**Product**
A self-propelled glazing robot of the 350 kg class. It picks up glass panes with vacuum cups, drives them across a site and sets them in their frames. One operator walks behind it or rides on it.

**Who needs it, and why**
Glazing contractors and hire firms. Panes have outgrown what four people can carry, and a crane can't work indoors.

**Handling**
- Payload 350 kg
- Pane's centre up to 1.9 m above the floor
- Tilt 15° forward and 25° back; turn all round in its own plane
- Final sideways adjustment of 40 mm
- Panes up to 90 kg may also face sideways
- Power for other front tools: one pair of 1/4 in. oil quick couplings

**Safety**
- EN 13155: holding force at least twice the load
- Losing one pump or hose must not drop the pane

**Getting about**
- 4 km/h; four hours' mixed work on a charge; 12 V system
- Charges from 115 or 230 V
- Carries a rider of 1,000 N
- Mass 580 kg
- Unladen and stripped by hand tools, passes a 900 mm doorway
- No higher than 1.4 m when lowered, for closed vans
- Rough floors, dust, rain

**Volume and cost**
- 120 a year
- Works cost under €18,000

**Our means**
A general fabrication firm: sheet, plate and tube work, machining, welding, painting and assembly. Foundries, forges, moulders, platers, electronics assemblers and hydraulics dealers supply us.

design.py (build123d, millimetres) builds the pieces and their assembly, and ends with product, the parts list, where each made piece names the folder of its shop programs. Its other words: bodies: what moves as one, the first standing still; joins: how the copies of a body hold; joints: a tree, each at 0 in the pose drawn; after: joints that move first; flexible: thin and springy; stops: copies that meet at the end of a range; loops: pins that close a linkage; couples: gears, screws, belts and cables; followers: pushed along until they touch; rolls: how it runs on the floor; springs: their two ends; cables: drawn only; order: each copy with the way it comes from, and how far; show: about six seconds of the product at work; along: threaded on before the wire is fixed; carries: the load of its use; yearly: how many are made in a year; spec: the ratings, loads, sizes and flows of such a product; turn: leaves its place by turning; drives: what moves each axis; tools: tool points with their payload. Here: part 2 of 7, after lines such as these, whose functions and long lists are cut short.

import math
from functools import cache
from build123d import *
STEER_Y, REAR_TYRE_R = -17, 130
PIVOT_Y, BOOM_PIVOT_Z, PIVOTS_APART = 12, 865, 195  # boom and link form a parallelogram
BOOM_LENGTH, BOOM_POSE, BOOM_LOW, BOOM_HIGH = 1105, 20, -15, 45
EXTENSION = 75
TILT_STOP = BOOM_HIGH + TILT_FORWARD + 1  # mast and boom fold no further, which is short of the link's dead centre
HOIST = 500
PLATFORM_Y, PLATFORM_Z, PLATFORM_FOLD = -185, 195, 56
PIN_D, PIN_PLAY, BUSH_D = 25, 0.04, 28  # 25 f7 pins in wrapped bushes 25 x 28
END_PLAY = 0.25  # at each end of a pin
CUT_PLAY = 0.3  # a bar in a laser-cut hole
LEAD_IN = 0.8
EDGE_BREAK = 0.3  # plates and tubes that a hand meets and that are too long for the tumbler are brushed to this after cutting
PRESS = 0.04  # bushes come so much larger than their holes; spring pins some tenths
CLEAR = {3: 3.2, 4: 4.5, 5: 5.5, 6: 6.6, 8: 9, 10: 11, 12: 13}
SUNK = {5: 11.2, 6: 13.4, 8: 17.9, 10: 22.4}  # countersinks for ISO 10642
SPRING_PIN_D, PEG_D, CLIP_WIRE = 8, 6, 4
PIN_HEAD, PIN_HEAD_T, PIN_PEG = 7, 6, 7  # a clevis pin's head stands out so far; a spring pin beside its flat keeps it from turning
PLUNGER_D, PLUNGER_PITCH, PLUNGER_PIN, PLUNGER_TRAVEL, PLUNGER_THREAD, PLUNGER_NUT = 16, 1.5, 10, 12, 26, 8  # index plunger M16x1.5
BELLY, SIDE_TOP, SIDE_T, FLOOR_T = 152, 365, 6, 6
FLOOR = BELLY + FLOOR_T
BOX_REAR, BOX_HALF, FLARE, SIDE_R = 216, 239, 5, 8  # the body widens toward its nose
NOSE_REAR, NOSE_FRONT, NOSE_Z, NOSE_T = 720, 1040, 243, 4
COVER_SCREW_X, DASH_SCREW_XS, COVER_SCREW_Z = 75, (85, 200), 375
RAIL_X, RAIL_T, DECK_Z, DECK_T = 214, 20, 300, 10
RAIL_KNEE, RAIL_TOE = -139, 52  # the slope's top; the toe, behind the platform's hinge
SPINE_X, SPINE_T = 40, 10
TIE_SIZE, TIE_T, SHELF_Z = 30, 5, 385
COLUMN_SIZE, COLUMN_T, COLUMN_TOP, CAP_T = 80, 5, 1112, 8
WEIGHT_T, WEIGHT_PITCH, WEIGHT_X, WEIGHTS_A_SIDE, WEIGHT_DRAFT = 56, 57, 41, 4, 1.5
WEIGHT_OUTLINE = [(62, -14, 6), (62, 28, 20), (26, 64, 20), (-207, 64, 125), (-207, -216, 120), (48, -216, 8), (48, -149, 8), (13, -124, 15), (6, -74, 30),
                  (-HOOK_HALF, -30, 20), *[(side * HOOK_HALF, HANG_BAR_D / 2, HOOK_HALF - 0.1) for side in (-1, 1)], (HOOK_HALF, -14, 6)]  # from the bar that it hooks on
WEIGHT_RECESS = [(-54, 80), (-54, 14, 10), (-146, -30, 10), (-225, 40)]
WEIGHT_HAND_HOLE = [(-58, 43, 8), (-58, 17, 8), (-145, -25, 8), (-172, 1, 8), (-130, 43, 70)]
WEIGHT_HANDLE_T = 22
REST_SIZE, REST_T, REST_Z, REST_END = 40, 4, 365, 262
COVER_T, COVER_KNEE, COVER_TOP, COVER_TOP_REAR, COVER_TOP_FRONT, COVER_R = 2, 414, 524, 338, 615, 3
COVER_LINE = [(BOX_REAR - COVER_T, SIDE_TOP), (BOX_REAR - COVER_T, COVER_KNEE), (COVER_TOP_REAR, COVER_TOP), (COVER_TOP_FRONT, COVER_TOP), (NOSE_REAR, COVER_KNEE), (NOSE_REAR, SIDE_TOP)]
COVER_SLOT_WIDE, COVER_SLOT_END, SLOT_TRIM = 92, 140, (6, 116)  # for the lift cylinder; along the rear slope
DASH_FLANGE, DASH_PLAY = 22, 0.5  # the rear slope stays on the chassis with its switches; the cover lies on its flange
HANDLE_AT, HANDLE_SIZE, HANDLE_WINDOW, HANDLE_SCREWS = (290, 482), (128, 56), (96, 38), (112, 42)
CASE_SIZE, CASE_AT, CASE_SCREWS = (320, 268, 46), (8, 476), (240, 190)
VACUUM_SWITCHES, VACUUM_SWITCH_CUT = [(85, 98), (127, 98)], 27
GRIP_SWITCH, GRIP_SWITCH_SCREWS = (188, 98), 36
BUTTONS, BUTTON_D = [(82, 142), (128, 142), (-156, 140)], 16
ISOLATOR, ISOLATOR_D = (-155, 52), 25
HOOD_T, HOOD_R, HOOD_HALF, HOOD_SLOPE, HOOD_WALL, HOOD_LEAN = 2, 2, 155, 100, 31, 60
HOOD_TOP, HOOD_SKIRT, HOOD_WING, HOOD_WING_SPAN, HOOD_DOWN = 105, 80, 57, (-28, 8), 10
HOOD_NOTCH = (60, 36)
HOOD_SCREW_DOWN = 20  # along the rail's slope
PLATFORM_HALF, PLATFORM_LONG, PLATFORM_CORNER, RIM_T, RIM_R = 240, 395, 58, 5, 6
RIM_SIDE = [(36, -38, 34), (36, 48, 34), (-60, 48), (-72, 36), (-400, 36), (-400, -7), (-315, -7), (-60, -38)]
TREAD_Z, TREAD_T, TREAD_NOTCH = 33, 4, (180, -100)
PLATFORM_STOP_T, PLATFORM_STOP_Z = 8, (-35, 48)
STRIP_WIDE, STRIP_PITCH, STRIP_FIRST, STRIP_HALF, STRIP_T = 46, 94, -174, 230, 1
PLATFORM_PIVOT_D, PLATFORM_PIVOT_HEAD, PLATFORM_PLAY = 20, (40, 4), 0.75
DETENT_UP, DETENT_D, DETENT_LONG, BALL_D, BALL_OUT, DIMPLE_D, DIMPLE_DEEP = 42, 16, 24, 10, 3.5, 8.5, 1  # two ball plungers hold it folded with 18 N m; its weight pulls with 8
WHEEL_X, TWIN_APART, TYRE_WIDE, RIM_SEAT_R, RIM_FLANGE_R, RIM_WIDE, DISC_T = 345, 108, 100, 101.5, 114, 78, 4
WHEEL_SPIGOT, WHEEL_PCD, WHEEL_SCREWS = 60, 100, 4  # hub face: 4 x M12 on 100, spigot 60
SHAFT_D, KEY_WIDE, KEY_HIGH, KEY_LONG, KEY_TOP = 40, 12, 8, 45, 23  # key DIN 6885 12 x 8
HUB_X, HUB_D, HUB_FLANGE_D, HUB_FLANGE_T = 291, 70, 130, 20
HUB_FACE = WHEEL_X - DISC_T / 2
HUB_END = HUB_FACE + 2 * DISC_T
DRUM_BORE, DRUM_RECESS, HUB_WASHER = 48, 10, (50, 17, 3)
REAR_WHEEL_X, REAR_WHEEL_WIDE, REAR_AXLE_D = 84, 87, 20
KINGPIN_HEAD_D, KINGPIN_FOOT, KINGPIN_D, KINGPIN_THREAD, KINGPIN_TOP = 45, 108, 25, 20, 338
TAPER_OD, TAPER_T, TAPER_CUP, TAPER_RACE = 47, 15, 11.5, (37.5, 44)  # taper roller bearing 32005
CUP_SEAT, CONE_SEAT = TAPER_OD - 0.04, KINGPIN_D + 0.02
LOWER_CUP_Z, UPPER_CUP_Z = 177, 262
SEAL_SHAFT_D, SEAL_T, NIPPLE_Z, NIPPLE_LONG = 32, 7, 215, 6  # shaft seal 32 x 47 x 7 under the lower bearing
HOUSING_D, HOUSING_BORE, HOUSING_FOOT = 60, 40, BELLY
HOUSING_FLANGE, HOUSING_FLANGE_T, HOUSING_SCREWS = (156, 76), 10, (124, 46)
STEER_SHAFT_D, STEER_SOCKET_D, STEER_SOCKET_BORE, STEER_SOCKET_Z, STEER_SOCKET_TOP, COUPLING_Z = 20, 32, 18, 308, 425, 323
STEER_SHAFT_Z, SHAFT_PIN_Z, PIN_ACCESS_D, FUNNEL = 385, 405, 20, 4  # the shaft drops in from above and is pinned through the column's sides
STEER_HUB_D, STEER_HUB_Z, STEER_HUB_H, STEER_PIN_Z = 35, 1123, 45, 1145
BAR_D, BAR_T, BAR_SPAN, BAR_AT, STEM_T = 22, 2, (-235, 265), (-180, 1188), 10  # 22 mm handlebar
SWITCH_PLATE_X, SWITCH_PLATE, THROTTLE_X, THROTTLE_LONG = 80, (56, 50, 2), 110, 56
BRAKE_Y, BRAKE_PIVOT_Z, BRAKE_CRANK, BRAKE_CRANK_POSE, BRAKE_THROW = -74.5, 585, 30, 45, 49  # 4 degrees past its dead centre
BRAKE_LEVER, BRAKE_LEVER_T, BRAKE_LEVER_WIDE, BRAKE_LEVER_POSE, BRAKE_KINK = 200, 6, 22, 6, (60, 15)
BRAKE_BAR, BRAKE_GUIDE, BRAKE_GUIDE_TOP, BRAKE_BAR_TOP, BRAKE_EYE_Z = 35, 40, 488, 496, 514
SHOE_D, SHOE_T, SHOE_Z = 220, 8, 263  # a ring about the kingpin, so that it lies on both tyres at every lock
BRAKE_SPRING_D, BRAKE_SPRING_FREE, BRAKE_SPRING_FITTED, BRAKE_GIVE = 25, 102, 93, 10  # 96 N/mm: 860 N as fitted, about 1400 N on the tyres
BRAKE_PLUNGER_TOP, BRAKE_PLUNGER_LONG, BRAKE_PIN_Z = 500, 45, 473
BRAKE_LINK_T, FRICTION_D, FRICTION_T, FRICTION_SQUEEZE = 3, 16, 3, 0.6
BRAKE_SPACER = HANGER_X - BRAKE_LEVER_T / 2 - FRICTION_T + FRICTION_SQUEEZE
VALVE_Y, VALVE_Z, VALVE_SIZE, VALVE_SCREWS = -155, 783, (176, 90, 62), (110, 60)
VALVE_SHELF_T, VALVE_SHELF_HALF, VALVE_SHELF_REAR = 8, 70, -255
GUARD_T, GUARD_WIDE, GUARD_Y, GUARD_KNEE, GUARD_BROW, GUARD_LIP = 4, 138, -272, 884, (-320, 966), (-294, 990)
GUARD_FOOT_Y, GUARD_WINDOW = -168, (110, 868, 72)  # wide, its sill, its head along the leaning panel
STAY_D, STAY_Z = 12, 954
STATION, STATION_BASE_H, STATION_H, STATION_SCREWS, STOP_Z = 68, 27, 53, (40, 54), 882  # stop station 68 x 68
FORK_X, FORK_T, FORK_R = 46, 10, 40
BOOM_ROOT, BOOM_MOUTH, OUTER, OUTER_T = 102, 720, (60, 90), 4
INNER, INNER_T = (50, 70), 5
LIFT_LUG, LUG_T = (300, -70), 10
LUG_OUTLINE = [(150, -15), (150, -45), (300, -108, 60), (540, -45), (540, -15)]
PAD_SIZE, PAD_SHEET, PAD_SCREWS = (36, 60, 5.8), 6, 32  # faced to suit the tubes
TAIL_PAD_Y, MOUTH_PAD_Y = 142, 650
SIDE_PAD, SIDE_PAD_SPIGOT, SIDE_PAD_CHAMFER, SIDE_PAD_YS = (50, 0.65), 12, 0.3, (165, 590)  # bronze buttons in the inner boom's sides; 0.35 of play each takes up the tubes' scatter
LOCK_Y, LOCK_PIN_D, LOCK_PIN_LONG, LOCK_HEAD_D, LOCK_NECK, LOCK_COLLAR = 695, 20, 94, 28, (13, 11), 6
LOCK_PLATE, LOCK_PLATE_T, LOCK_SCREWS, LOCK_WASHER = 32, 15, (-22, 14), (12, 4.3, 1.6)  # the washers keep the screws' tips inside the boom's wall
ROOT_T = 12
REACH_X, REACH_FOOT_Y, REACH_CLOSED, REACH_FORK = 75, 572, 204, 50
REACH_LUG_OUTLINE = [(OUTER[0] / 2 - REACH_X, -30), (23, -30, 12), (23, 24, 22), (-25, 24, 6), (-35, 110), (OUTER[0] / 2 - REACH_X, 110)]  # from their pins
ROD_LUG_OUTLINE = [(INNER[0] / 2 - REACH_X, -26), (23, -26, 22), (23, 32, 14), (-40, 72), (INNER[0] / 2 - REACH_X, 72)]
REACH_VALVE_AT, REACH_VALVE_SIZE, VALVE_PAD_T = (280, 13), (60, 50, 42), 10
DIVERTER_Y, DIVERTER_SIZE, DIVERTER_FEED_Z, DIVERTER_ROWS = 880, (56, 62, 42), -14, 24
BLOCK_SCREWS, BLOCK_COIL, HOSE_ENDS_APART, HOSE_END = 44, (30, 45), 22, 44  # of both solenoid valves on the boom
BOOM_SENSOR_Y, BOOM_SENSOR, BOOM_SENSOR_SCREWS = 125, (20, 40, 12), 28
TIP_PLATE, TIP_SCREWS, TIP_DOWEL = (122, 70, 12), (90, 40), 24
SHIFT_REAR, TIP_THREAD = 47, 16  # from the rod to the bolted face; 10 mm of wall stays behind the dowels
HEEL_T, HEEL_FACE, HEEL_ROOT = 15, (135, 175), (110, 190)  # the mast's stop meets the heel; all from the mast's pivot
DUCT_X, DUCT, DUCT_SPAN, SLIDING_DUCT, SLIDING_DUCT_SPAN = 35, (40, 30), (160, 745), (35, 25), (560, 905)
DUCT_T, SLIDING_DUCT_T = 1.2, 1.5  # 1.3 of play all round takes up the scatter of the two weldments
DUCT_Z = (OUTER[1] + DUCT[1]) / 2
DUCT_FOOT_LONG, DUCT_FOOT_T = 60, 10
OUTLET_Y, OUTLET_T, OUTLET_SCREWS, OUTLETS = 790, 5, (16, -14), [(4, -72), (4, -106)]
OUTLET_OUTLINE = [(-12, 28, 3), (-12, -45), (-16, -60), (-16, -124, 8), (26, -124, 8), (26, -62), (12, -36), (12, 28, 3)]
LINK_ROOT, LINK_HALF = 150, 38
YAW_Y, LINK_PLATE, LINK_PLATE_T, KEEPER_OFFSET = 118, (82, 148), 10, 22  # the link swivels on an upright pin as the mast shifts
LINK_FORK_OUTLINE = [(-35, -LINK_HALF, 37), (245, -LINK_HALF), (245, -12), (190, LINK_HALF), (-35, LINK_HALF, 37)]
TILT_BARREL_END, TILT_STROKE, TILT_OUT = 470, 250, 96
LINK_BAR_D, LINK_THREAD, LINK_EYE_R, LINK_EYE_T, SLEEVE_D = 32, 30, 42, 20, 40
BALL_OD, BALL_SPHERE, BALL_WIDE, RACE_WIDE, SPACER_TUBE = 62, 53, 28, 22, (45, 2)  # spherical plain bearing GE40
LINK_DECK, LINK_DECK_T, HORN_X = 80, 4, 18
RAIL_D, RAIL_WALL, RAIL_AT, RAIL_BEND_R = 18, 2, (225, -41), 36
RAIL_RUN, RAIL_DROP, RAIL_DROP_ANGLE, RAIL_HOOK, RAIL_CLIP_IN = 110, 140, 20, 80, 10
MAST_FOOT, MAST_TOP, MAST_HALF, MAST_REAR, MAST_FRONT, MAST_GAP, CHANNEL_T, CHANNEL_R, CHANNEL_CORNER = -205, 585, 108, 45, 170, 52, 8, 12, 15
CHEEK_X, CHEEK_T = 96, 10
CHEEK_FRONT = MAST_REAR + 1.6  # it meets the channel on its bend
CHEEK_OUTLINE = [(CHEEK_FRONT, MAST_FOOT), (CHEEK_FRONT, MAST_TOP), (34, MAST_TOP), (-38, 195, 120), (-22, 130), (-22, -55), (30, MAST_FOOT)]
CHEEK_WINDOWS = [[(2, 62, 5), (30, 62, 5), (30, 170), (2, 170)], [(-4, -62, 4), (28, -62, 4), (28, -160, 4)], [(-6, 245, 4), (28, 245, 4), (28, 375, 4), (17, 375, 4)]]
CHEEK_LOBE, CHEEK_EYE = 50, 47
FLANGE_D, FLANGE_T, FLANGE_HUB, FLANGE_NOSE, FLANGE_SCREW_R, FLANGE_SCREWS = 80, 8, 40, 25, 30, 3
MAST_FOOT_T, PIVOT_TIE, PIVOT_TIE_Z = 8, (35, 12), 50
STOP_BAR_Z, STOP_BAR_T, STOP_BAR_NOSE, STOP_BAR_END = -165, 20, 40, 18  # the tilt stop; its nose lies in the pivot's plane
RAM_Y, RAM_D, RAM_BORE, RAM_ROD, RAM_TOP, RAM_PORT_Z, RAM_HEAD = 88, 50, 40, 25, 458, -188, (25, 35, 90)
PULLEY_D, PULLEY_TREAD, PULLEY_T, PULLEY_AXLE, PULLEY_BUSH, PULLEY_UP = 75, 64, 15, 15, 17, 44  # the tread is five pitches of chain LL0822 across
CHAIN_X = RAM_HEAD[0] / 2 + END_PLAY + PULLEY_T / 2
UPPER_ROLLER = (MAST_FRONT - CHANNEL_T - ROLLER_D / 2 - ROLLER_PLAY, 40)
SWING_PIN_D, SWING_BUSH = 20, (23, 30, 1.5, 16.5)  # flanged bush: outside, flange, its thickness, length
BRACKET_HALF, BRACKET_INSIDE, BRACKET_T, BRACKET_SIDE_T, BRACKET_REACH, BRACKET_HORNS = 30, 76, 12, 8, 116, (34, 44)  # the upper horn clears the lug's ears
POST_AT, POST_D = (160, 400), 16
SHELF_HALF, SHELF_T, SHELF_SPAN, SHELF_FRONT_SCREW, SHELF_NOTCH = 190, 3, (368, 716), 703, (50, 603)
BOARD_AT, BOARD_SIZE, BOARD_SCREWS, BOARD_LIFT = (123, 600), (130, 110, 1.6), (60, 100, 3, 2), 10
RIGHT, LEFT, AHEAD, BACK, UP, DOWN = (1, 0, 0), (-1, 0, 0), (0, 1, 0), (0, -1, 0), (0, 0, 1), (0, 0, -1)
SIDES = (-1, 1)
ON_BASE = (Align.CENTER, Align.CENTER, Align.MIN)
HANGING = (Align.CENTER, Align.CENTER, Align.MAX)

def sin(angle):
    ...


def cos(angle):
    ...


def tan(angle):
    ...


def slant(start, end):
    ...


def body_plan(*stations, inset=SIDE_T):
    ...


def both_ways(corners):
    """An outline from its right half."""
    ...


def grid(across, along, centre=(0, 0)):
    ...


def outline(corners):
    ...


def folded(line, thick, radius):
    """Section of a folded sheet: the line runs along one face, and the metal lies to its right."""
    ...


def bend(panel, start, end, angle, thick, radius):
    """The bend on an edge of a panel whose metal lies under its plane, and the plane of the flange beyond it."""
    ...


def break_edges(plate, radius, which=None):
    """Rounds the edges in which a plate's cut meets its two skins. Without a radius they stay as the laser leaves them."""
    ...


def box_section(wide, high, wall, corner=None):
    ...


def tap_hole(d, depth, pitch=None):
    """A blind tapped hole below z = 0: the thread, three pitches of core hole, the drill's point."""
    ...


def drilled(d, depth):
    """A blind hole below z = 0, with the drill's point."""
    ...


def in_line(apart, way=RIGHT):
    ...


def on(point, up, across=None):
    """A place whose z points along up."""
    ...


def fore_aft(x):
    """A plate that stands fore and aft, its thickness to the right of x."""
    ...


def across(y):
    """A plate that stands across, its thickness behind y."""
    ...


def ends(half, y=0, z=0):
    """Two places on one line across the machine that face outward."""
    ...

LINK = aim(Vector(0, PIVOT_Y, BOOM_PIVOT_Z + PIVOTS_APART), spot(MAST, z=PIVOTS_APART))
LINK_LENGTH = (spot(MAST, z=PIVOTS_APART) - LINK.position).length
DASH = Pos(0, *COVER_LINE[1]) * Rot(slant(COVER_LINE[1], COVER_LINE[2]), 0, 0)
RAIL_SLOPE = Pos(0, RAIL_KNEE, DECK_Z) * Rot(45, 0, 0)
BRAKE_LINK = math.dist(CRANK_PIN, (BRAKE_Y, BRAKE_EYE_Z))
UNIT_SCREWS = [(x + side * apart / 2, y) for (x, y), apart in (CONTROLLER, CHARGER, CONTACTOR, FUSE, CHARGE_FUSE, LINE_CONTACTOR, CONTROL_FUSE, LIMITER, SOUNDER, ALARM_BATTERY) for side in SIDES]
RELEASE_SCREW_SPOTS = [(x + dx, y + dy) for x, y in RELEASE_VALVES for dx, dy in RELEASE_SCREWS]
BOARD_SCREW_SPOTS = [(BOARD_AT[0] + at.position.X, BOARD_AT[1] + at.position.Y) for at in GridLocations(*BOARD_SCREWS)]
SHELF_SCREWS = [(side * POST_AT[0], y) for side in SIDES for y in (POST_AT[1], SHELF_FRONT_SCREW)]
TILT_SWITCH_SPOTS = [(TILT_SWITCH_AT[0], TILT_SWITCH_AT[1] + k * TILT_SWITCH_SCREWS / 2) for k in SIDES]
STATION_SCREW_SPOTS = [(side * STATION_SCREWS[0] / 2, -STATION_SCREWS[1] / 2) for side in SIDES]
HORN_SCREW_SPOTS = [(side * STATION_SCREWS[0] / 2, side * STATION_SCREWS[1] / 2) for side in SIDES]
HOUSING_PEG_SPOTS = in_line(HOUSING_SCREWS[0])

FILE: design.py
def make_rest_bar():
    with BuildPart() as bar:
        extrude(box_section(REST_SIZE, REST_SIZE, REST_T), amount=-(REST_END - SPINE_X - SPINE_T))
    return bar.part


def make_weight():
    with BuildPart() as weight:  # parted in its middle plane
        extrude(outline(WEIGHT_OUTLINE), amount=WEIGHT_T / 2, taper=WEIGHT_DRAFT)
        fillet(weight.edges().group_by(Axis.Z)[-1], 4)
        with BuildPart(mode=Mode.SUBTRACT) as recess:
            extrude(Plane.XY.offset(WEIGHT_HANDLE_T / 2) * outline(WEIGHT_RECESS), amount=WEIGHT_T / 2, taper=-2 * WEIGHT_DRAFT)
            fillet(recess.edges().group_by(Axis.Z)[0], 4)
        extrude(outline(WEIGHT_HAND_HOLE), amount=WEIGHT_T / 2, taper=-2 * WEIGHT_DRAFT, mode=Mode.SUBTRACT)
        mirror(about=Plane.XY)
    return weight.part


# ================================================================ covers and platform
def make_dash(edge_break=EDGE_BREAK):
    under = COVER_TOP - COVER_T
    crest = COVER_TOP_REAR - COVER_T / tan(slant(COVER_LINE[1], COVER_LINE[2]))
    with BuildPart() as dash:
        extrude(Plane.YZ * folded([*COVER_LINE[:2], (crest, under), (COVER_TOP_REAR + DASH_FLANGE, under)], COVER_T, COVER_R), amount=2 * BOX_HALF, both=True)
        extrude(outline(body_plan(COVER_LINE[0][0], NOSE_REAR, inset=COVER_T + DASH_PLAY)), amount=COVER_TOP, mode=Mode.INTERSECT)
        with BuildSketch(Plane(DASH)):
            RectangleRounded(COVER_SLOT_WIDE, 2 * COVER_SLOT_END, 20)
        extrude(amount=SIDE_TOP / 4, both=True, mode=Mode.SUBTRACT)
        break_edges(dash, edge_break)
        with BuildSketch(Plane(DASH)):
            with Locations(*VACUUM_SWITCHES):
                Rectangle(VACUUM_SWITCH_CUT + CUT_PLAY, VACUUM_SWITCH_CUT + CUT_PLAY)
            with Locations(*BUTTONS):
                Circle((BUTTON_D + CUT_PLAY) / 2)
            with Locations(ISOLATOR):
                Circle((ISOLATOR_D + CUT_PLAY) / 2)
            with Locations(GRIP_SWITCH):
                Circle(10 / 2)
                with GridLocations(GRIP_SWITCH_SCREWS, GRIP_SWITCH_SCREWS, 2, 2):
                    Circle(CLEAR[4] / 2)
        extrude(amount=-COVER_T, mode=Mode.SUBTRACT)
        with Locations(*DASH_SCREWS):
            Hole(7.5 / 2, COVER_T)
    return dash.part


def make_cover(edge_break=EDGE_BREAK):
    with BuildPart() as cover:  # no wire or hose runs to it
        extrude(Plane.YZ * folded(COVER_LINE[2:], COVER_T, COVER_R), amount=2 * BOX_HALF, both=True)
        extrude(outline(body_plan(COVER_LINE[0][0], NOSE_REAR, inset=COVER_T)), amount=COVER_TOP, mode=Mode.INTERSECT)
        break_edges(cover, edge_break)
        with Locations(*[(x, y, COVER_TOP) for x, y in grid(*CASE_SCREWS, CASE_AT)]):
            Hole(CLEAR[5] / 2, COVER_T)
        with Locations(*COVER_SCREWS):
            Hole(7.5 / 2, COVER_T)
    return cover.part


COVER_SCREWS = [on((side * COVER_SCREW_X, NOSE_REAR, COVER_SCREW_Z), AHEAD) for side in SIDES]
DASH_SCREWS = [on((side * x, BOX_REAR - COVER_T, COVER_SCREW_Z), BACK) for side in SIDES for x in DASH_SCREW_XS]


def make_cover_side(edge_break=EDGE_BREAK):
    corners = [((y - BOX_REAR) / cos(FLARE), z, *(() if z == SIDE_TOP else (COVER_R + COVER_T,))) for y, z in COVER_LINE]
    with BuildPart() as plate:
        with BuildSketch():
            add(outline(corners))
            with Locations(HANDLE_AT):
                RectangleRounded(HANDLE_WINDOW[0] + 1, HANDLE_WINDOW[1] + 1, 6, mode=Mode.SUBTRACT)
                with GridLocations(*HANDLE_SCREWS, 2, 2):
                    Circle(CLEAR[4] / 2, mode=Mode.SUBTRACT)
        extrude(amount=COVER_T)
        break_edges(plate, edge_break)
    return plate.part


HOOD_HEIGHT = (2 * HOOD_R + HOOD_T) * (1 - cos(HOOD_LEAN)) + HOOD_WALL * sin(HOOD_LEAN) + HOOD_T
HOOD = RAIL_SLOPE * Pos(0, -HOOD_DOWN, HOOD_HEIGHT)


def make_hood(edge_break=EDGE_BREAK):
    flare, spread = HOOD_WALL * sin(HOOD_LEAN) - HOOD_T, HOOD_WALL * cos(HOOD_LEAN)
    half, fold = HOOD_HALF - HOOD_T, (HOOD_T, HOOD_R)
    with BuildPart() as hood:  # drawn on its sloping panel
        extrude(outline(both_ways([(HOOD_HALF, -HOOD_SLOPE), (HOOD_HALF, 0)])), amount=-HOOD_T)
        corner, top = bend(Location(), (-half, 0), (half, 0), 45, *fold)
        add(corner)
        extrude(top * Pos(half, 0) * outline(both_ways([(half, 0), (half + spread, 40), (half + spread, HOOD_TOP, 5), (HOOD_NOTCH[0] / 2, HOOD_TOP, 5), (HOOD_NOTCH[0] / 2, HOOD_TOP - HOOD_NOTCH[1], 8)])), amount=-HOOD_T)
        corner, skirt = bend(Location(), (half, -HOOD_SLOPE), (-half, -HOOD_SLOPE), 45, *fold)
        add(corner)
        extrude(skirt * Pos(half, 0) * outline(both_ways([(half, 0), (half + spread, 40), (half + spread, HOOD_SKIRT, 5)])), amount=-HOOD_T)
        corner, wall = bend(Location(), (HOOD_HALF, -HOOD_T), (HOOD_HALF, HOOD_T - HOOD_SLOPE), HOOD_LEAN, *fold)
        long = HOOD_SLOPE - 2 * HOOD_T
        add(corner)
        extrude(wall * outline([(0, 0), (long, 0), (long + flare, HOOD_WALL), (-flare, HOOD_WALL)]), amount=-HOOD_T)
        corner, wing = bend(wall, (-HOOD_WING_SPAN[1] - HOOD_T, HOOD_WALL), (-HOOD_WING_SPAN[0] - HOOD_T, HOOD_WALL), -HOOD_LEAN, *fold)
        wide = HOOD_WING_SPAN[1] - HOOD_WING_SPAN[0]
        add(corner)
        extrude(wing * outline([(0, 0), (wide, 0), (wide, HOOD_WING, 4), (0, HOOD_WING, 4)]), amount=-HOOD_T)
        with Locations((RAIL_X + RAIL_T / 2, HOOD_DOWN - HOOD_SCREW_DOWN)):
            Hole(7.5 / 2)
        split(bisect_by=Plane.YZ)
        mirror(about=Plane.YZ)
        feet = hood.edges().filter_by(Axis.Y).filter_by(lambda edge: 0 < abs(edge.center().X) - HOOD_HALF - spread < 2 * HOOD_T)
        break_edges(hood, edge_break, lambda edge: edge.length > 3 * HOOD_T and edge not in feet)  # all but the bends' reliefs and the walls' feet, which face inward and down
    return hood.part


DIMPLES = [Rot(PLATFORM_FOLD, 0, 0) * on((side * (PLATFORM_HALF - RIM_T), 0, DETENT_UP), (-side, 0, 0)) for side in SIDES]


def make_platform_rim(edge_break=EDGE_BREAK):
    right = [(PLATFORM_HALF, RIM_SIDE[0][0]), (PLATFORM_HALF, PLATFORM_CORNER - PLATFORM_LONG), (PLATFORM_HALF - PLATFORM_CORNER, -PLATFORM_LONG)]
    with BuildPart() as rim:
        extrude(folded(both_ways(right), RIM_T, RIM_R), amount=PLATFORM_CORNER, both=True)
        extrude(Plane.YZ * outline(RIM_SIDE), amount=PLATFORM_HALF, both=True, mode=Mode.INTERSECT)
        break_edges(rim, edge_break)
        with Locations(fore_aft(0)):
            Hole((PLATFORM_PIVOT_D + CUT_PLAY) / 2)
        with Locations(*DIMPLES):
            add(drilled(DIMPLE_D, DIMPLE_DEEP), mode=Mode.SUBTRACT)
    return rim.part


def tread_corners(inset):
    """The right side of the platform's two rear corners, so far inside its rim."""
    cut = PLATFORM_CORNER + inset * tan(22.5)
    return [(PLATFORM_HALF - cut, inset - PLATFORM_LONG, RIM_R), (PLATFORM_HALF - inset, cut - PLATFORM_LONG, RIM_R)]


def make_platform_tread(edge_break=EDGE_BREAK):
    front = -RAIL_TOE - PLATFORM_STOP_T
    with BuildPart() as tread:
        extrude(outline(both_ways([*tread_corners(RIM_T), (PLATFORM_HALF - RIM_T, front), (TREAD_NOTCH[0], front), (*TREAD_NOTCH, 14)])), amount=TREAD_T)
        break_edges(tread, edge_break)
    return tread.part


def make_platform_stop():
    with BuildPart() as stop:
        extrude(outline([(x, z) for x, zs in ((TREAD_NOTCH[0], PLATFORM_STOP_Z), (PLATFORM_HALF - RIM_T, PLATFORM_STOP_Z[::-1])) for z in zs]), amount=PLATFORM_STOP_T)
    return stop.part


def make_platform_pivot():
    with BuildPart() as pivot:
        Cylinder(PLATFORM_PIVOT_HEAD[0] / 2, PLATFORM_PIVOT_HEAD[1], align=HANGING)
        chamfer(pivot.edges().group_by(Axis.Z)[-1], LEAD_IN)
        Cylinder(PLATFORM_PIVOT_D / 2, PLATFORM_PIVOT_X - RAIL_X - RAIL_T, align=HANGING)
        CounterSinkHole(CLEAR[10] / 2, SUNK[10] / 2, counter_sink_angle=90)
    return pivot.part


PLATFORM_PIVOT_X = PLATFORM_HALF + PLATFORM_PLAY + PLATFORM_PIVOT_HEAD[1]


def make_grip_strip():
    with BuildPart() as strip:
        Box(2 * STRIP_HALF, STRIP_WIDE, STRIP_T, align=ON_BASE)
    return strip.part


def make_rear_grip_strip():
    with BuildPart() as strip:
        Box(2 * STRIP_HALF, STRIP_WIDE, STRIP_T, align=ON_BASE)
        chamfer(strip.edges().filter_by(Axis.Z).group_by(Axis.Y)[0], STRIP_WIDE - 1)
    return strip.part


def make_shelf():
    with BuildPart() as shelf:  # carries the electrics and holds the batteries down
        extrude(outline(both_ways([*[(SHELF_HALF, y, 8) for y in SHELF_SPAN], (SHELF_NOTCH[0], SHELF_SPAN[1], 8), (*SHELF_NOTCH, 20)])), amount=SHELF_T)
        with Locations(*SHELF_SCREWS):
            Hole(7.5 / 2)
        with Locations(*UNIT_SCREWS, *RELEASE_SCREW_SPOTS):
            Hole(CLEAR[4] / 2)
        with Locations(*BOARD_SCREW_SPOTS):
            Hole(CLEAR[3] / 2)
    return shelf.part


def make_shelf_post():
    with BuildPart() as post:
        Cylinder(POST_D / 2, SHELF_Z - FLOOR, align=ON_BASE)
        with Locations(on((0, 0, 0), DOWN), on((0, 0, SHELF_Z - FLOOR), UP)):
            add(tap_hole(6, 14), mode=Mode.SUBTRACT)
    return post.part


def make_relay_board():
    with BuildPart() as board:
        Box(*BOARD_SIZE, align=ON_BASE)
        with GridLocations(*BOARD_SCREWS):
            Hole(CLEAR[3] / 2)
    return board.part


# ================================================================ pins
PIN_LENGTHS = {"column": 2 * (FORK_X + FORK_T + END_PLAY), "mast": 2 * (CHEEK_X + CHEEK_T),
               "axle": 2 * REAR_WHEEL_X + REAR_WHEEL_WIDE + 2 * END_PLAY, "pulley": 2 * CHAIN_X + PULLEY_T + 2 * END_PLAY}


def pin(d, length, thread):
    """A ground pin that a washer and a screw keep at each end."""
    with BuildPart() as part:
        Cylinder((d - PIN_PLAY) / 2, length)
        chamfer(part.edges().filter_by(GeomType.CIRCLE), LEAD_IN)
        with Locations(on((0, 0, length / 2), UP), on((0, 0, -length / 2), DOWN)):
            add(tap_hole(thread, 2 * thread + 2), mode=Mode.SUBTRACT)
    return part.part


def make_column_pin():
    return pin(PIN_D, PIN_LENGTHS["column"], 10)


def headed_pin(d, grip):
    """A ground pin with a head, which an R-clip keeps; the origin is under its head."""
    with BuildPart() as part:
        Cylinder((d - PIN_PLAY) / 2, grip + 3 * CLIP_WIRE, align=ON_BASE)
        Cylinder(d / 2 + PIN_HEAD, PIN_HEAD_T, align=HANGING)
        chamfer(part.edges().group_by(Axis.Z)[0] + part.edges().group_by(Axis.Z)[-1], LEAD_IN)
        split(bisect_by=Plane.XZ.offset(-(d / 2 + PIN_PEG - PEG_D / 2 - 0.1)))
        with Locations(on((0, 0, grip + CLIP_WIRE / 2 + 0.5), RIGHT)):
            Hole((CLIP_WIRE + 0.5) / 2)
    return part.part


FOOT_GRIP, LUG_GRIP, REACH_GRIP, SWING_GRIP = 2 * (SPINE_X + SPINE_T), OUTER[0] + 2 * LUG_T, REACH_FORK + 2 * LUG_T, 2 * (BRACKET_INSIDE + BRACKET_T)


def make_foot_pin():
    return headed_pin(PIN_D, FOOT_GRIP)


def make_lug_pin():
    return headed_pin(PIN_D, LUG_GRIP)


def make_reach_pin():
    return headed_pin(PIN_D, REACH_GRIP)


def make_swing_pin():
    return headed_pin(SWING_PIN_D, SWING_GRIP)


def make_mast_pin():
    return pin(PIN_D, PIN_LENGTHS["mast"], 10)


def make_rear_axle():
    return pin(REAR_AXLE_D, PIN_LENGTHS["axle"], 8)


def make_pulley_axle():
    return pin(PULLEY_AXLE, PIN_LENGTHS["pulley"], 6)


def make_yaw_pin():
    with BuildPart() as part:  # it stands on a washer, under the link's deck
        Cylinder((PIN_D - PIN_PLAY) / 2, 2 * LINK_HALF - 2, align=ON_BASE)
        chamfer(part.edges().filter_by(GeomType.CIRCLE), LEAD_IN)
    return part.part


def ring(outside, bore, length, edge=LEAD_IN):
    """A turned ring that stands on z = 0."""
    with BuildPart() as part:
        Cylinder(outside / 2, length, align=ON_BASE)
        Hole(bore / 2)
        if edge:
            chamfer(part.edges().filter_by(GeomType.CIRCLE), edge)
    return part.part


# ================================================================ wheels and steering
def make_hub():
    face, end = HUB_FACE - HUB_X, HUB_END - HUB_X
    with BuildPart() as hub:
        Cylinder(HUB_D / 2, face, align=ON_BASE)
        with Locations((0, 0, face)):
            Cylinder(HUB_FLANGE_D / 2, HUB_FLANGE_T, align=HANGING)
            Cylinder((WHEEL_SPIGOT - 0.2) / 2, end - face, align=ON_BASE)
        Hole(SHAFT_D / 2)
        chamfer(hub.edges().group_by(Axis.Z)[0] + hub.edges().group_by(Axis.Z)[-1], LEAD_IN)
        Box(KEY_TOP + 0.3, KEY_WIDE, end, align=(Align.MIN, Align.CENTER, Align.MIN), mode=Mode.SUBTRACT)
        with PolarLocations(WHEEL_PCD / 2, WHEEL_SCREWS, 45):
            Hole(12 / 2)
    return hub.part


def make_twin_drum():
    length = TWIN_APART - DISC_T
    with BuildPart() as drum:  # sets the twin wheel off from the inner one
        Cylinder(HUB_FLANGE_D / 2, length, align=ON_BASE)
        with Locations((0, 0, length)):
            Cylinder((WHEEL_SPIGOT - 0.2) / 2, 2 * DISC_T, align=ON_BASE)
        Hole(DRUM_BORE / 2)
        Hole(WHEEL_SPIGOT / 2, DRUM_RECESS)
        chamfer(drum.edges().group_by(Axis.Z)[0] + drum.edges().group_by(Axis.Z)[-1], LEAD_IN)
        with PolarLocations(WHEEL_PCD / 2, WHEEL_SCREWS, 45):
            Hole(CLEAR[12] / 2)
    return drum.part


KINGPIN_NUT_Z = UPPER_CUP_Z + TAPER_T + 3

def make_kingpin():
    shoulder, seat_end = LOWER_CUP_Z - TAPER_T, UPPER_CUP_Z + TAPER_T - 0.5
    steps = [(KINGPIN_HEAD_D, HOUSING_FOOT - 2), (SEAL_SHAFT_D, shoulder), (CONE_SEAT, seat_end), (KINGPIN_THREAD, STEER_SOCKET_Z - 2), (STEER_SOCKET_BORE - 0.2, KINGPIN_TOP)]
    with BuildPart() as kingpin:  # M20x1.5 for its nut; the origin is its foot
        for d, top in steps:
            Cylinder(d / 2, top - KINGPIN_FOOT, align=ON_BASE)
        for _, top in [(0, KINGPIN_FOOT), *steps[1:]]:
            chamfer(kingpin.edges().filter_by_position(Axis.Z, top - KINGPIN_FOOT - 0.1, top - KINGPIN_FOOT + 0.1).filter_by(GeomType.CIRCLE).sort_by(SortBy.RADIUS)[-1], 0.5)
        with Locations(on((0, 0, REAR_TYRE_R - KINGPIN_FOOT), RIGHT)):
            Hole(REAR_AXLE_D / 2)
        with Locations(on((0, 0, COUPLING_Z - KINGPIN_FOOT), RIGHT)):
            Hole(SPRING_PIN_D / 2)
    return kingpin.part


def make_steering_housing():
    top = DECK_Z - DECK_T - HOUSING_FOOT
    with BuildPart() as housing:  # seats 47 P7 for two bearings 32005 and the seal
        Cylinder(HOUSING_D / 2, top, align=ON_BASE)
        Hole(HOUSING_BORE / 2)
        Hole(CUP_SEAT / 2, LOWER_CUP_Z - HOUSING_FOOT)
        with Locations((0, 0, top)):
            Hole(CUP_SEAT / 2, DECK_Z - DECK_T - UPPER_CUP_Z)
        chamfer(housing.edges().group_by(Axis.Z)[0] + housing.edges().group_by(Axis.Z)[-1], LEAD_IN)
        with Locations(on((0, HOUSING_D / 2, NIPPLE_Z - HOUSING_FOOT), AHEAD)):
            Hole(6 / 2, HOUSING_D / 2)
    return housing.part


def make_housing_flange():
    with BuildPart() as flange:
        with BuildSketch():
            RectangleRounded(*HOUSING_FLANGE, 12)
            Circle((HOUSING_D + CUT_PLAY) / 2, mode=Mode.SUBTRACT)
            with GridLocations(*HOUSING_SCREWS, 2, 2):
                Circle(CLEAR[10] / 2, mode=Mode.SUBTRACT)
        extrude(amount=HOUSING_FLANGE_T)
        with Locations(*HOUSING_PEG_SPOTS):
            Hole(PEG_D / 2)
    return flange.part


def make_axle_spacer():
    return ring(28, REAR_AXLE_D + 0.5, REAR_WHEEL_X - REAR_WHEEL_WIDE / 2 - KINGPIN_HEAD_D / 2 - END_PLAY)


def make_steering_socket():
    top = STEER_SOCKET_TOP - STEER_SOCKET_Z
    with BuildPart() as socket:  # pinned on the kingpin's top; its funnel finds the shaft
        Cylinder(STEER_SOCKET_D / 2, top, align=ON_BASE)
        Hole(STEER_SOCKET_BORE / 2, KINGPIN_TOP + 2 - STEER_SOCKET_Z)
        chamfer(socket.edges().group_by(Axis.Z)[0] + socket.edges().group_by(Axis.Z)[-1], LEAD_IN)
        with Locations((0, 0, top)):
            CounterSinkHole((STEER_SHAFT_D + 0.25) / 2, STEER_SHAFT_D / 2 + FUNNEL, STEER_SOCKET_TOP - STEER_SHAFT_Z, counter_sink_angle=60)
        with Locations(*[on((0, 0, z - STEER_SOCKET_Z), RIGHT) for z in (COUPLING_Z, SHAFT_PIN_Z)]):
            Hole(SPRING_PIN_D / 2)
    return socket.part


def make_steering_shaft():
    with BuildPart() as shaft:  # bright bar 20 h9
        Cylinder(STEER_SHAFT_D / 2, STEER_HUB_Z + STEER_HUB_H - 10 - STEER_SHAFT_Z, align=ON_BASE)
        with Locations(*[on((0, 0, z - STEER_SHAFT_Z), RIGHT) for z in (SHAFT_PIN_Z, STEER_PIN_Z)]):
            Hole(SPRING_PIN_D / 2)
    return shaft.part


def make_steering_hub():
    with BuildPart() as hub:
        Cylinder(STEER_HUB_D / 2, STEER_HUB_H, align=ON_BASE)
        Hole((STEER_SHAFT_D + 0.25) / 2, STEER_HUB_H - 8)
        chamfer(hub.edges().group_by(Axis.Z)[0] + hub.edges().group_by(Axis.Z)[-1], LEAD_IN)
        with Locations(on((0, 0, STEER_PIN_Z - STEER_HUB_Z), RIGHT)):
            Hole(SPRING_PIN_D / 2)
    return hub.part


def make_stem():
    (y, z), root, heel, top = BAR_AT, -STEER_HUB_D / 2, STEER_HUB_Z + 1, STEER_HUB_Z + STEER_HUB_H - 2
    with BuildPart() as stem:
        extrude(outline([(root, heel), (root, top), (y - 21, z + 24, 19), (y - 21, z - 19, 19), (root - 25, heel, 30)]), amount=STEM_T)
        with Locations(BAR_AT):
            Hole((BAR_D + CUT_PLAY) / 2)
    return stem.part


def make_handlebar():
    return ring(BAR_D, BAR_D - 2 * BAR_T, BAR_SPAN[1] - BAR_SPAN[0], 0)


def make_switch_plate():
    wide, high, thick = SWITCH_PLATE
    with BuildPart() as plate:
        extrude(outline(both_ways([(wide / 2, -high, 18), (wide / 2, 0, 2)])), amount=thick)
        with Locations((0, 18 - high)):
            Hole((BUTTON_D + CUT_PLAY) / 2)
    return plate.part


# ================================================================ handbrake
def make_brake_guide():
    with BuildPart() as guide:
        extrude(box_section(BRAKE_GUIDE, BRAKE_GUIDE, 2), amount=BRAKE_GUIDE_TOP - DECK_Z)
    return guide.part


BRAKE_BAR_Z, BRAKE_SEAT_Z = SHOE_Z + SHOE_T, BRAKE_PLUNGER_TOP - BRAKE_PLUNGER_LONG - BRAKE_SPRING_FITTED


def make_brake_bar():
    with BuildPart() as bar:
        with BuildSketch():
            RectangleRounded(BRAKE_BAR, BRAKE_BAR, 1)
        extrude(amount=BRAKE_BAR_TOP - BRAKE_BAR_Z)
        with Locations((0, 0, BRAKE_BAR_TOP - BRAKE_BAR_Z)):  # the spring's pocket
            add(drilled(BRAKE_SPRING_D, BRAKE_BAR_TOP - BRAKE_SEAT_Z), mode=Mode.SUBTRACT)
        with Locations(on((0, 0, BRAKE_PIN_Z - BRAKE_BAR_Z), RIGHT)):
            Hole(PEG_D / 2)
    return bar.part


def make_brake_plunger():
    with BuildPart() as plunger:  # its wide cross hole gives it its travel on the bar's pin
        Cylinder((BRAKE_SPRING_D - 0.3) / 2, BRAKE_PLUNGER_LONG, align=HANGING)
        chamfer(plunger.edges().filter_by(GeomType.CIRCLE), LEAD_IN)
        with Locations(on((0, 0, BRAKE_PIN_Z + BRAKE_GIVE / 2 - BRAKE_PLUNGER_TOP), RIGHT)):
            Hole((PEG_D + BRAKE_GIVE) / 2)
    return plunger.part


def make_brake_spring():
    return ring(BRAKE_SPRING_D - 0.1, BRAKE_SPRING_D / 2 + 1, BRAKE_SPRING_FITTED, 0)  # drawn as its envelope


def make_brake_eye():
    with BuildPart() as eye:
        extrude(outline(both_ways([(11, 0), (11, BRAKE_EYE_Z - BRAKE_PLUNGER_TOP + 11, 10)])), amount=BRAKE_LEVER_T)
        with Locations((0, BRAKE_EYE_Z - BRAKE_PLUNGER_TOP)):
            Hole(6.2 / 2)
    return eye.part


def make_brake_shoe():
    return ring(SHOE_D, HOUSING_D + 2, SHOE_T, 0)  # the steering housing takes its drag


def make_brake_link():
    with BuildPart() as link:
        with BuildSketch():
            SlotCenterToCenter(BRAKE_LINK, 18)
            with GridLocations(BRAKE_LINK, 0, 2, 1):
                Circle(6.2 / 2, mode=Mode.SUBTRACT)
        extrude(amount=BRAKE_LINK_T)
    return link.part


BRAKE_HANDLE = Pos(0, -BRAKE_KINK[0], 0) * Rot(0, 0, BRAKE_KINK[1])


def make_brake_lever():
    crank, left = BRAKE_CRANK_POSE + BRAKE_LEVER_POSE, -BRAKE_LEVER_T / 2
    pin_at = (BRAKE_CRANK * sin(crank), -BRAKE_CRANK * cos(crank))
    kink, leg = (left, -BRAKE_KINK[0] - BRAKE_LEVER_T / 2 * tan(BRAKE_KINK[1] / 2)), BRAKE_LEVER - BRAKE_KINK[0]
    with BuildPart() as lever:
        extrude(folded([(left + leg * sin(BRAKE_KINK[1]), kink[1] - leg * cos(BRAKE_KINK[1])), kink, (left, 2 * BRAKE_CRANK)], BRAKE_LEVER_T, 8), amount=2 * BRAKE_CRANK, both=True)
        with BuildSketch(Plane.YZ):
            Rectangle(BRAKE_LEVER + 10, BRAKE_LEVER_WIDE, align=(Align.MAX, Align.CENTER))
            SlotCenterPoint((pin_at[0] / 2, pin_at[1] / 2), pin_at, 26)
            Circle(8.2 / 2, mode=Mode.SUBTRACT)
            with Locations(pin_at):
                Circle(6.2 / 2, mode=Mode.SUBTRACT)
        extrude(amount=BRAKE_LEVER, both=True, mode=Mode.INTERSECT)
    return lever.part


def make_brake_spacer():
    return ring(FRICTION_D, 8.5, BRAKE_SPACER, 0.5)


def make_friction_washer():
    return ring(FRICTION_D, 8.2, FRICTION_T, 0)  # the pair holds the lever with about 2 N m


# ================================================================ valve shelf and guard
def make_valve_shelf():
    with BuildPart() as shelf:
        extrude(outline(both_ways([(VALVE_SHELF_HALF, VALVE_SHELF_REAR, 10), (VALVE_SHELF_HALF, -100, 20), (COLUMN_SIZE / 2 - 1.5 * COLUMN_T, -COLUMN_SIZE / 2)])), amount=VALVE_SHELF_T)
        with Locations(*grid(*VALVE_SCREWS, (0, VALVE_Y))):
            Hole(CLEAR[8] / 2)
    return shelf.part


def make_valve_gusset():
    with BuildPart() as gusset:
        extrude(outline([(0, 0), (-120, 0), (-120, -10), (-10, -75), (0, -75)]), amount=6)
    return gusset.part


GUARD_LEAN = Pos(0, GUARD_Y, GUARD_KNEE) * Rot(slant((GUARD_Y, GUARD_KNEE), GUARD_BROW), 0, 0)  # z faces the operator
GUARD_FOOT_Z = VALVE_Z - VALVE_SHELF_T - GUARD_T
STOP = on((0, GUARD_Y, STOP_Z), BACK)


def make_guard():
    wide, sill, head = GUARD_WINDOW
    with BuildPart() as guard:
        extrude(Plane.YZ * folded([(GUARD_FOOT_Y, GUARD_FOOT_Z), (GUARD_Y, GUARD_FOOT_Z), (GUARD_Y, GUARD_KNEE), GUARD_BROW, GUARD_LIP], GUARD_T, GUARD_T), amount=GUARD_WIDE / 2, both=True)
        with BuildSketch(Plane(across(GUARD_Y))):
            add(outline(both_ways([(wide / 2, sill, 4), (wide / 2, GUARD_KNEE + 10)])))
        extrude(amount=20, both=True, mode=Mode.SUBTRACT)
        with BuildSketch(Plane(GUARD_LEAN)):
            add(outline(both_ways([(wide / 2, 0), (wide / 2, head, 4)])))
        extrude(amount=2 * GUARD_T, both=True, mode=Mode.SUBTRACT)
        with Locations(*[STOP * Pos(x, y) for x, y in STATION_SCREW_SPOTS]):
            Hole(4 / 2, GUARD_T)
        with Locations(*[(side * VALVE_SCREWS[0] / 2, VALVE_Y - VALVE_SCREWS[1] / 2, GUARD_FOOT_Z) for side in SIDES]):
            Hole(CLEAR[8] / 2, GUARD_T)
    return guard.part


STAY = Pos(0, -COLUMN_SIZE / 2 + COLUMN_T, STAY_Z)


def make_stay():
    with BuildPart() as stay:  # its tip sits in the column's wall
        with BuildSketch(Plane.XZ):
            Circle(STAY_D / 2)
        extrude(amount=-GUARD_BROW[0])
        split(bisect_by=Plane(STAY.inverse() * GUARD_LEAN).offset(-GUARD_T), keep=Keep.BOTTOM)
    return stay.part


# ================================================================ boom
def make_boom_fork():
    with BuildPart() as fork:
        extrude(outline([(-FORK_R, -FORK_R, FORK_R - 2), (BOOM_ROOT, -OUTER[1] / 2), (BOOM_ROOT, OUTER[1] / 2), (-FORK_R, FORK_R, FORK_R - 2)]), amount=FORK_T)
        Hole(PIN_D / 2)
    return fork.part


def make_boom_root():
    with BuildPart() as root:
        Box(2 * FORK_X, OUTER[1], ROOT_T, align=ON_BASE)
    return root.part


BOOM_SENSOR_SPOTS = [on((OUTER[0] / 2, BOOM_SENSOR_Y, z), RIGHT) for z, _ in in_line(BOOM_SENSOR_SCREWS)]
DIVERTER = on((INNER[0] / 2 + DUCT_FOOT_T, DIVERTER_Y, 0), RIGHT)
REACH_VALVE = on((OUTER[0] / 2 + VALVE_PAD_T, *REACH_VALVE_AT), RIGHT)
SIDE_PADS = [end for y in SIDE_PAD_YS for end in ends(INNER[0] / 2, y)]
PAD_SCREW_YS = (-PAD_SCREWS / 2, PAD_SCREWS / 2)
MOUTH_PAD_SCREWS = [on((0, MOUTH_PAD_Y + y, side * OUTER[1] / 2), (0, 0, side)) for side in SIDES for y in PAD_SCREW_YS]
TAIL_PAD_SCREWS = [on((0, TAIL_PAD_Y + y, side * (INNER[1] / 2 + PAD_SIZE[2] - 0.5)), (0, 0, side)) for side in SIDES for y in PAD_SCREW_YS]


def make_outer_boom():
    with BuildPart() as boom:
        extrude(Plane.XZ.offset(-BOOM_MOUTH) * box_section(*OUTER, OUTER_T), amount=BOOM_MOUTH - BOOM_ROOT)
        chamfer(boom.faces().sort_by(Axis.Y)[-1].edges(), EDGE_BREAK)
        with Locations(*MOUTH_PAD_SCREWS):
            Hole(CLEAR[5] / 2, OUTER_T)
        with Locations((0, LOCK_Y)):
            Hole((LOCK_PIN_D + 0.5) / 2)
        with Locations(*[on((-OUTER[0] / 2, LOCK_Y, z), LEFT) for z in LOCK_SCREWS], *BOOM_SENSOR_SPOTS):
            Hole(4 / 2, OUTER_T)
    return boom.part


def make_lift_lug(edge_break=EDGE_BREAK):
    with BuildPart() as lug:
        extrude(outline(LUG_OUTLINE), amount=LUG_T)
        break_edges(lug, edge_break)
        with Locations(LIFT_LUG):
            Hole(PIN_D / 2)
        with Locations((LIFT_LUG[0] + PIN_D / 2 + PIN_PEG, LIFT_LUG[1])):
            Hole(PEG_D / 2)
    return lug.part


def reach_lug(corners, peg):
    with BuildPart() as lug:
        extrude(outline(corners), amount=LUG_T)
        Hole(PIN_D / 2)
        with Locations((0, peg * (PIN_D / 2 + PIN_PEG))):
            Hole(PEG_D / 2)
    return lug.part


def make_reach_lug():
    return reach_lug(REACH_LUG_OUTLINE, -1)


def make_rod_lug():
    return reach_lug(ROD_LUG_OUTLINE, 1)


def make_valve_pad():
    with BuildPart() as pad:
        Box(*REACH_VALVE_SIZE[:2], VALVE_PAD_T, align=HANGING)
        with Locations(*in_line(BLOCK_SCREWS)):
            Hole(6 / 2)
    return pad.part


TIP_Y = BOOM_LENGTH - SHIFT_REAR


def make_inner_boom():
    with BuildPart() as boom:
        extrude(Plane.XZ.offset(TIP_PLATE[2] - TIP_Y) * box_section(*INNER, INNER_T), amount=TIP_Y - TIP_PLATE[2] - BOOM_ROOT)
        with Locations(*[(0, TAIL_PAD_Y + y) for y in PAD_SCREW_YS]):
            Hole(5 / 2)
        with Locations((0, LOCK_Y), (0, LOCK_Y - EXTENSION)):
            Hole((LOCK_PIN_D + 0.5) / 2)
        with Locations(*[on((-INNER[0] / 2, OUTLET_Y, z), LEFT) for z in OUTLET_SCREWS]):
            Hole(5 / 2, INNER_T)
        with Locations(*SIDE_PADS):
            Hole(SIDE_PAD_SPIGOT / 2, INNER_T)
    return boom.part


def make_boom_heel():
    under = -INNER[1] / 2
    with BuildPart() as heel:  # the origin is the mast's pivot
        extrude(outline([(-HEEL_ROOT[0], under), (-HEEL_ROOT[1], under), *[(-r * sin(TILT_STOP), -r * cos(TILT_STOP)) for r in reversed(HEEL_FACE)]]), amount=HEEL_T)
    return heel.part


def make_side_pad():
    d, thick = SIDE_PAD
    with BuildPart() as pad:
        Cylinder(d / 2, thick, align=ON_BASE)
        Cylinder((SIDE_PAD_SPIGOT + PRESS) / 2, INNER_T, align=HANGING)
        chamfer(pad.edges().group_by(Axis.Z)[0] + pad.edges().group_by(Axis.Z)[-1], SIDE_PAD_CHAMFER)
    return pad.part


def make_tail_pad():
    with BuildPart() as pad:
        with BuildSketch():
            RectangleRounded(*PAD_SIZE[:2], 3)
        extrude(amount=PAD_SIZE[2])
        with Locations(*[(0, y, PAD_SIZE[2]) for y in PAD_SCREW_YS]):
            CounterSinkHole(CLEAR[5] / 2, (SUNK[5] + 1) / 2, counter_sink_angle=90)
    return pad.part


def make_mouth_pad():
    with BuildPart() as pad:
        with BuildSketch():
            RectangleRounded(*PAD_SIZE[:2], 3)
        extrude(amount=PAD_SIZE[2])
        with Locations(*[(0, y) for y in PAD_SCREW_YS]):
            Hole(5 / 2)
    return pad.part


LOCK_Z = OUTER[1] / 2 + LOCK_COLLAR + LOCK_NECK[1] / 2


def make_lock_pin():
    with BuildPart() as pin:  # holds the boom at either end for transport and service; a plunger in its neck keeps it down
        Cylinder((LOCK_PIN_D - 0.2) / 2, LOCK_PIN_LONG, align=HANGING)
        Cylinder(LOCK_HEAD_D / 2, 2 * LOCK_COLLAR + LOCK_NECK[1], align=ON_BASE)
        chamfer(pin.edges().group_by(Axis.Z)[0] + pin.edges().group_by(Axis.Z)[-1], LEAD_IN)
        with Locations((0, 0, LOCK_COLLAR)):
            add(ring(LOCK_HEAD_D, *LOCK_NECK, 0), mode=Mode.SUBTRACT)
    return pin.part


def make_lock_plate():
    half = LOCK_PLATE / 2
    with BuildPart() as plate:
        extrude(outline(both_ways([(half, LOCK_SCREWS[0] - 14, half - 2), (half, LOCK_Z + half, half - 2)])), amount=LOCK_PLATE_T)
        with Locations((0, LOCK_Z)):
            Hole(PLUNGER_D / 2)
        with Locations(*[(0, z) for z in LOCK_SCREWS]):
            Hole(CLEAR[4] / 2)
    return plate.part


def make_tip_plate():
    with BuildPart() as plate:
        with BuildSketch():
            RectangleRounded(*TIP_PLATE[:2], 5)
            with GridLocations(*TIP_SCREWS, 2, 2):
                Circle(CLEAR[10] / 2, mode=Mode.SUBTRACT)
        extrude(amount=TIP_PLATE[2])
        with Locations(*in_line(TIP_SCREWS[0])):
            Hole(SPRING_PIN_D / 2)
    return plate.part


def make_duct():
    with BuildPart() as duct:
        extrude(box_section(*DUCT, DUCT_T), amount=DUCT_SPAN[1] - DUCT_SPAN[0])
    return duct.part


def make_sliding_duct():
    with BuildPart() as duct:
        extrude(box_section(*SLIDING_DUCT, SLIDING_DUCT_T), amount=SLIDING_DUCT_SPAN[1] - SLIDING_DUCT_SPAN[0])
    return duct.part


def make_duct_foot():
    half, edge, top = DUCT_FOOT_LONG / 2, INNER[1] / 2, DUCT_Z - SLIDING_DUCT[1] / 2
    with BuildPart() as foot:  # it carries the diverter too
        extrude(outline([(-half, -edge), (half, -edge), (half, edge), (half + edge - top, top), (-half, top)]), amount=-DUCT_FOOT_T)
        with Locations(*in_line(BLOCK_SCREWS)):
            Hole(6 / 2)
    return foot.part


def make_outlet_plate():
    with BuildPart() as plate:  # oil outlets for front attachments
        extrude(outline(OUTLET_OUTLINE), amount=OUTLET_T)
        with Locations(*[(0, z) for z in OUTLET_SCREWS]):
            Hole(CLEAR[5] / 2)
        with Locations(*OUTLETS):
            Hole((14 + CUT_PLAY) / 2)
    return plate.part


# ================================================================ upper link
def make_link_fork():
    with BuildPart() as fork:
        extrude(outline(LINK_FORK_OUTLINE), amount=FORK_T)
        Hole(PIN_D / 2)
        with Locations(RAIL_AT):
            Hole(RAIL_D / 2)
    return fork.part


def make_link_plate():
    rear, front = LINK_PLATE
    with BuildPart() as plate:  # one over and one under the tilt cylinder's eye; the origin is on their pin
        extrude(outline(both_ways([(FORK_X, rear - YAW_Y), (FORK_X, front - YAW_Y)])), amount=LINK_PLATE_T)
        Hole(PIN_D / 2)
        with Locations((0, -KEEPER_OFFSET)):
            Hole(10 / 2)
    return plate.part


HORN = LINK * Pos(HORN_X, LINK_ROOT, LINK_HALF + LINK_DECK_T)


def make_link_deck():
    with BuildPart() as deck:
        with BuildSketch():
            RectangleRounded(2 * FORK_X + FORK_T, LINK_DECK, 4)
        extrude(amount=LINK_DECK_T)
        with Locations(*[(HORN_X + x, y) for x, y in HORN_SCREW_SPOTS]):
            Hole(4 / 2)
    return deck.part


def stow_rail_corners(side):
    x, z = RAIL_RUN + RAIL_DROP * cos(RAIL_DROP_ANGLE), -RAIL_DROP * sin(RAIL_DROP_ANGLE)
    return [(side * x, -RAIL_HOOK, z), (side * x, 0, z), (side * RAIL_RUN, 0, 0), (side * (FORK_X - 5), 0, 0)]


def stow_rail_hole(side):
    return Pos(stow_rail_corners(side)[0]) * on((0, RAIL_CLIP_IN, 0), AHEAD, UP)


def stow_rail(side):
    with BuildPart() as rail:  # its hook takes a cup bar when that is off, and an R-clip keeps it there
        with BuildLine():
            FilletPolyline(*stow_rail_corners(side), radius=RAIL_BEND_R)
        with BuildSketch(Plane(stow_rail_corners(side)[0], z_dir=AHEAD)):
            Circle(RAIL_D / 2)
            Circle(RAIL_D / 2 - RAIL_WALL, mode=Mode.SUBTRACT)
        sweep()
        with Locations(stow_rail_hole(side).position):
            Hole((CLIP_WIRE + 0.5) / 2, RAIL_D)
    return rail.part


def make_stow_rail():
    return stow_rail(1)


def make_left_stow_rail():
    return stow_rail(-1)


LINK_BAR_Y = TILT_BARREL_END + TILT_OUT


def make_link_bar():
    with BuildPart() as bar:
        Cylinder(LINK_BAR_D / 2, LINK_LENGTH - LINK_EYE_R - 4 - LINK_BAR_Y, align=HANGING)
        add(tap_hole(20, LINK_THREAD + 6), mode=Mode.SUBTRACT)
    return bar.part


def make_link_eye():
    with BuildPart() as eye:
        with BuildSketch():
            Circle(LINK_EYE_R)
            Rectangle(LINK_EYE_R + 4, LINK_BAR_D + 6, align=(Align.MAX, Align.CENTER))
        extrude(amount=LINK_EYE_T)
        Hole(BALL_OD / 2)
    return eye.part


def make_cross_sleeve():
    return ring(SLEEVE_D - PIN_PLAY, PIN_D + 0.2, 2 * CHEEK_X - 1)


def make_link_spacer():
    d, wall = SPACER_TUBE
    return ring(d, d - 2 * wall, CHEEK_X - BALL_WIDE / 2 - 0.5, 0)


# ================================================================ mast
def make_channel(edge_break=EDGE_BREAK):
    half = (MAST_FRONT - MAST_REAR) / 2
    with BuildPart() as channel:
        extrude(folded([(MAST_GAP, half), (MAST_HALF, half), (MAST_HALF, -half), (MAST_GAP, -half)], CHANNEL_T, CHANNEL_R), amount=(MAST_TOP - MAST_FOOT) / 2, both=True)
        fillet(channel.edges().filter_by(Axis.Y).group_by(Axis.Z)[-1].group_by(Axis.X)[0], CHANNEL_CORNER)
        break_edges(channel, edge_break)
        with Locations(on((MAST_HALF, 0, MAST_STOP[1] - MAST_MIDDLE[1]), RIGHT)):  # a flush screw here keeps the carriage in
            Hole(8 / 2, CHANNEL_T)
    return channel.part


MAST_MIDDLE = ((MAST_FRONT + MAST_REAR) / 2, (MAST_TOP + MAST_FOOT) / 2)
MAST_STOP = (MAST_MIDDLE[0], UPPER_ROLLER[1] + HOIST + 27)


def cheek_windows():
    with BuildSketch() as windows:
        for window in CHEEK_WINDOWS:
            add(outline(window))
        with Locations((0, PIVOTS_APART)):
            Circle(CHEEK_EYE, mode=Mode.SUBTRACT)
    return windows.sketch


def make_cheek(edge_break=EDGE_BREAK):
    with BuildPart() as cheek:
        with BuildSketch():
            add(outline(CHEEK_OUTLINE))
            Circle(CHEEK_LOBE)
            with Locations((CHEEK_FRONT, 0)):
                Rectangle(CHEEK_LOBE, 2 * CHEEK_LOBE, align=(Align.MIN, Align.CENTER), mode=Mode.SUBTRACT)
            add(cheek_windows(), mode=Mode.SUBTRACT)
        extrude(amount=CHEEK_T)
        break_edges(cheek, edge_break)
        Hole((FLANGE_HUB + CUT_PLAY) / 2)
        with PolarLocations(FLANGE_SCREW_R, FLANGE_SCREWS, 90):
            Hole(8 / 2)
        with Locations((0, PIVOTS_APART)):
            Hole(PIN_D / 2)
    return cheek.part


def make_pivot_flange():
    with BuildPart() as flange:  # holds one end of the side-shift rod
        Cylinder(FLANGE_D / 2, FLANGE_T, align=ON_BASE)
        Cylinder(FLANGE_HUB / 2, CHEEK_T, align=HANGING)
        Cylinder((FLANGE_NOSE - PIN_PLAY) / 2, CHEEK_T + 9, align=HANGING)
        Hole(CLEAR[10] / 2)
        chamfer([flange.edges().group_by(Axis.Z)[k].sort_by(SortBy.RADIUS)[-1] for k in (0, -1)], LEAD_IN)
        with PolarLocations(FLANGE_SCREW_R, FLANGE_SCREWS, 90):
            Hole(CLEAR[8] / 2)
    return flange.part


def make_mast_foot():
    with BuildPart() as foot:
        with BuildSketch():
            RectangleRounded(2 * MAST_HALF, MAST_FRONT - MAST_REAR, CHANNEL_R + CHANNEL_T)
        extrude(amount=MAST_FOOT_T)
        with Locations((0, RAM_Y - MAST_MIDDLE[0])):
            Hole(CLEAR[12] / 2)
        with Locations(*[(x, y - MAST_MIDDLE[0]) for x, y in TILT_SWITCH_SPOTS]):
            Hole(CLEAR[4] / 2)
    return foot.part


def make_pivot_tie():
    with BuildPart() as tie:
        Box(2 * CHEEK_X, *PIVOT_TIE, align=(Align.CENTER, Align.MAX, Align.MIN))
    return tie.part


def make_tilt_stop():
    with BuildPart() as stop:  # lies on both channels' backs
        extrude(outline(both_ways([(STOP_BAR_NOSE, 0, 6), (STOP_BAR_NOSE + STOP_BAR_END, STOP_BAR_END, 10), (CHEEK_X, STOP_BAR_END), (CHEEK_X, MAST_REAR)])), amount=STOP_BAR_T)
    return stop.part
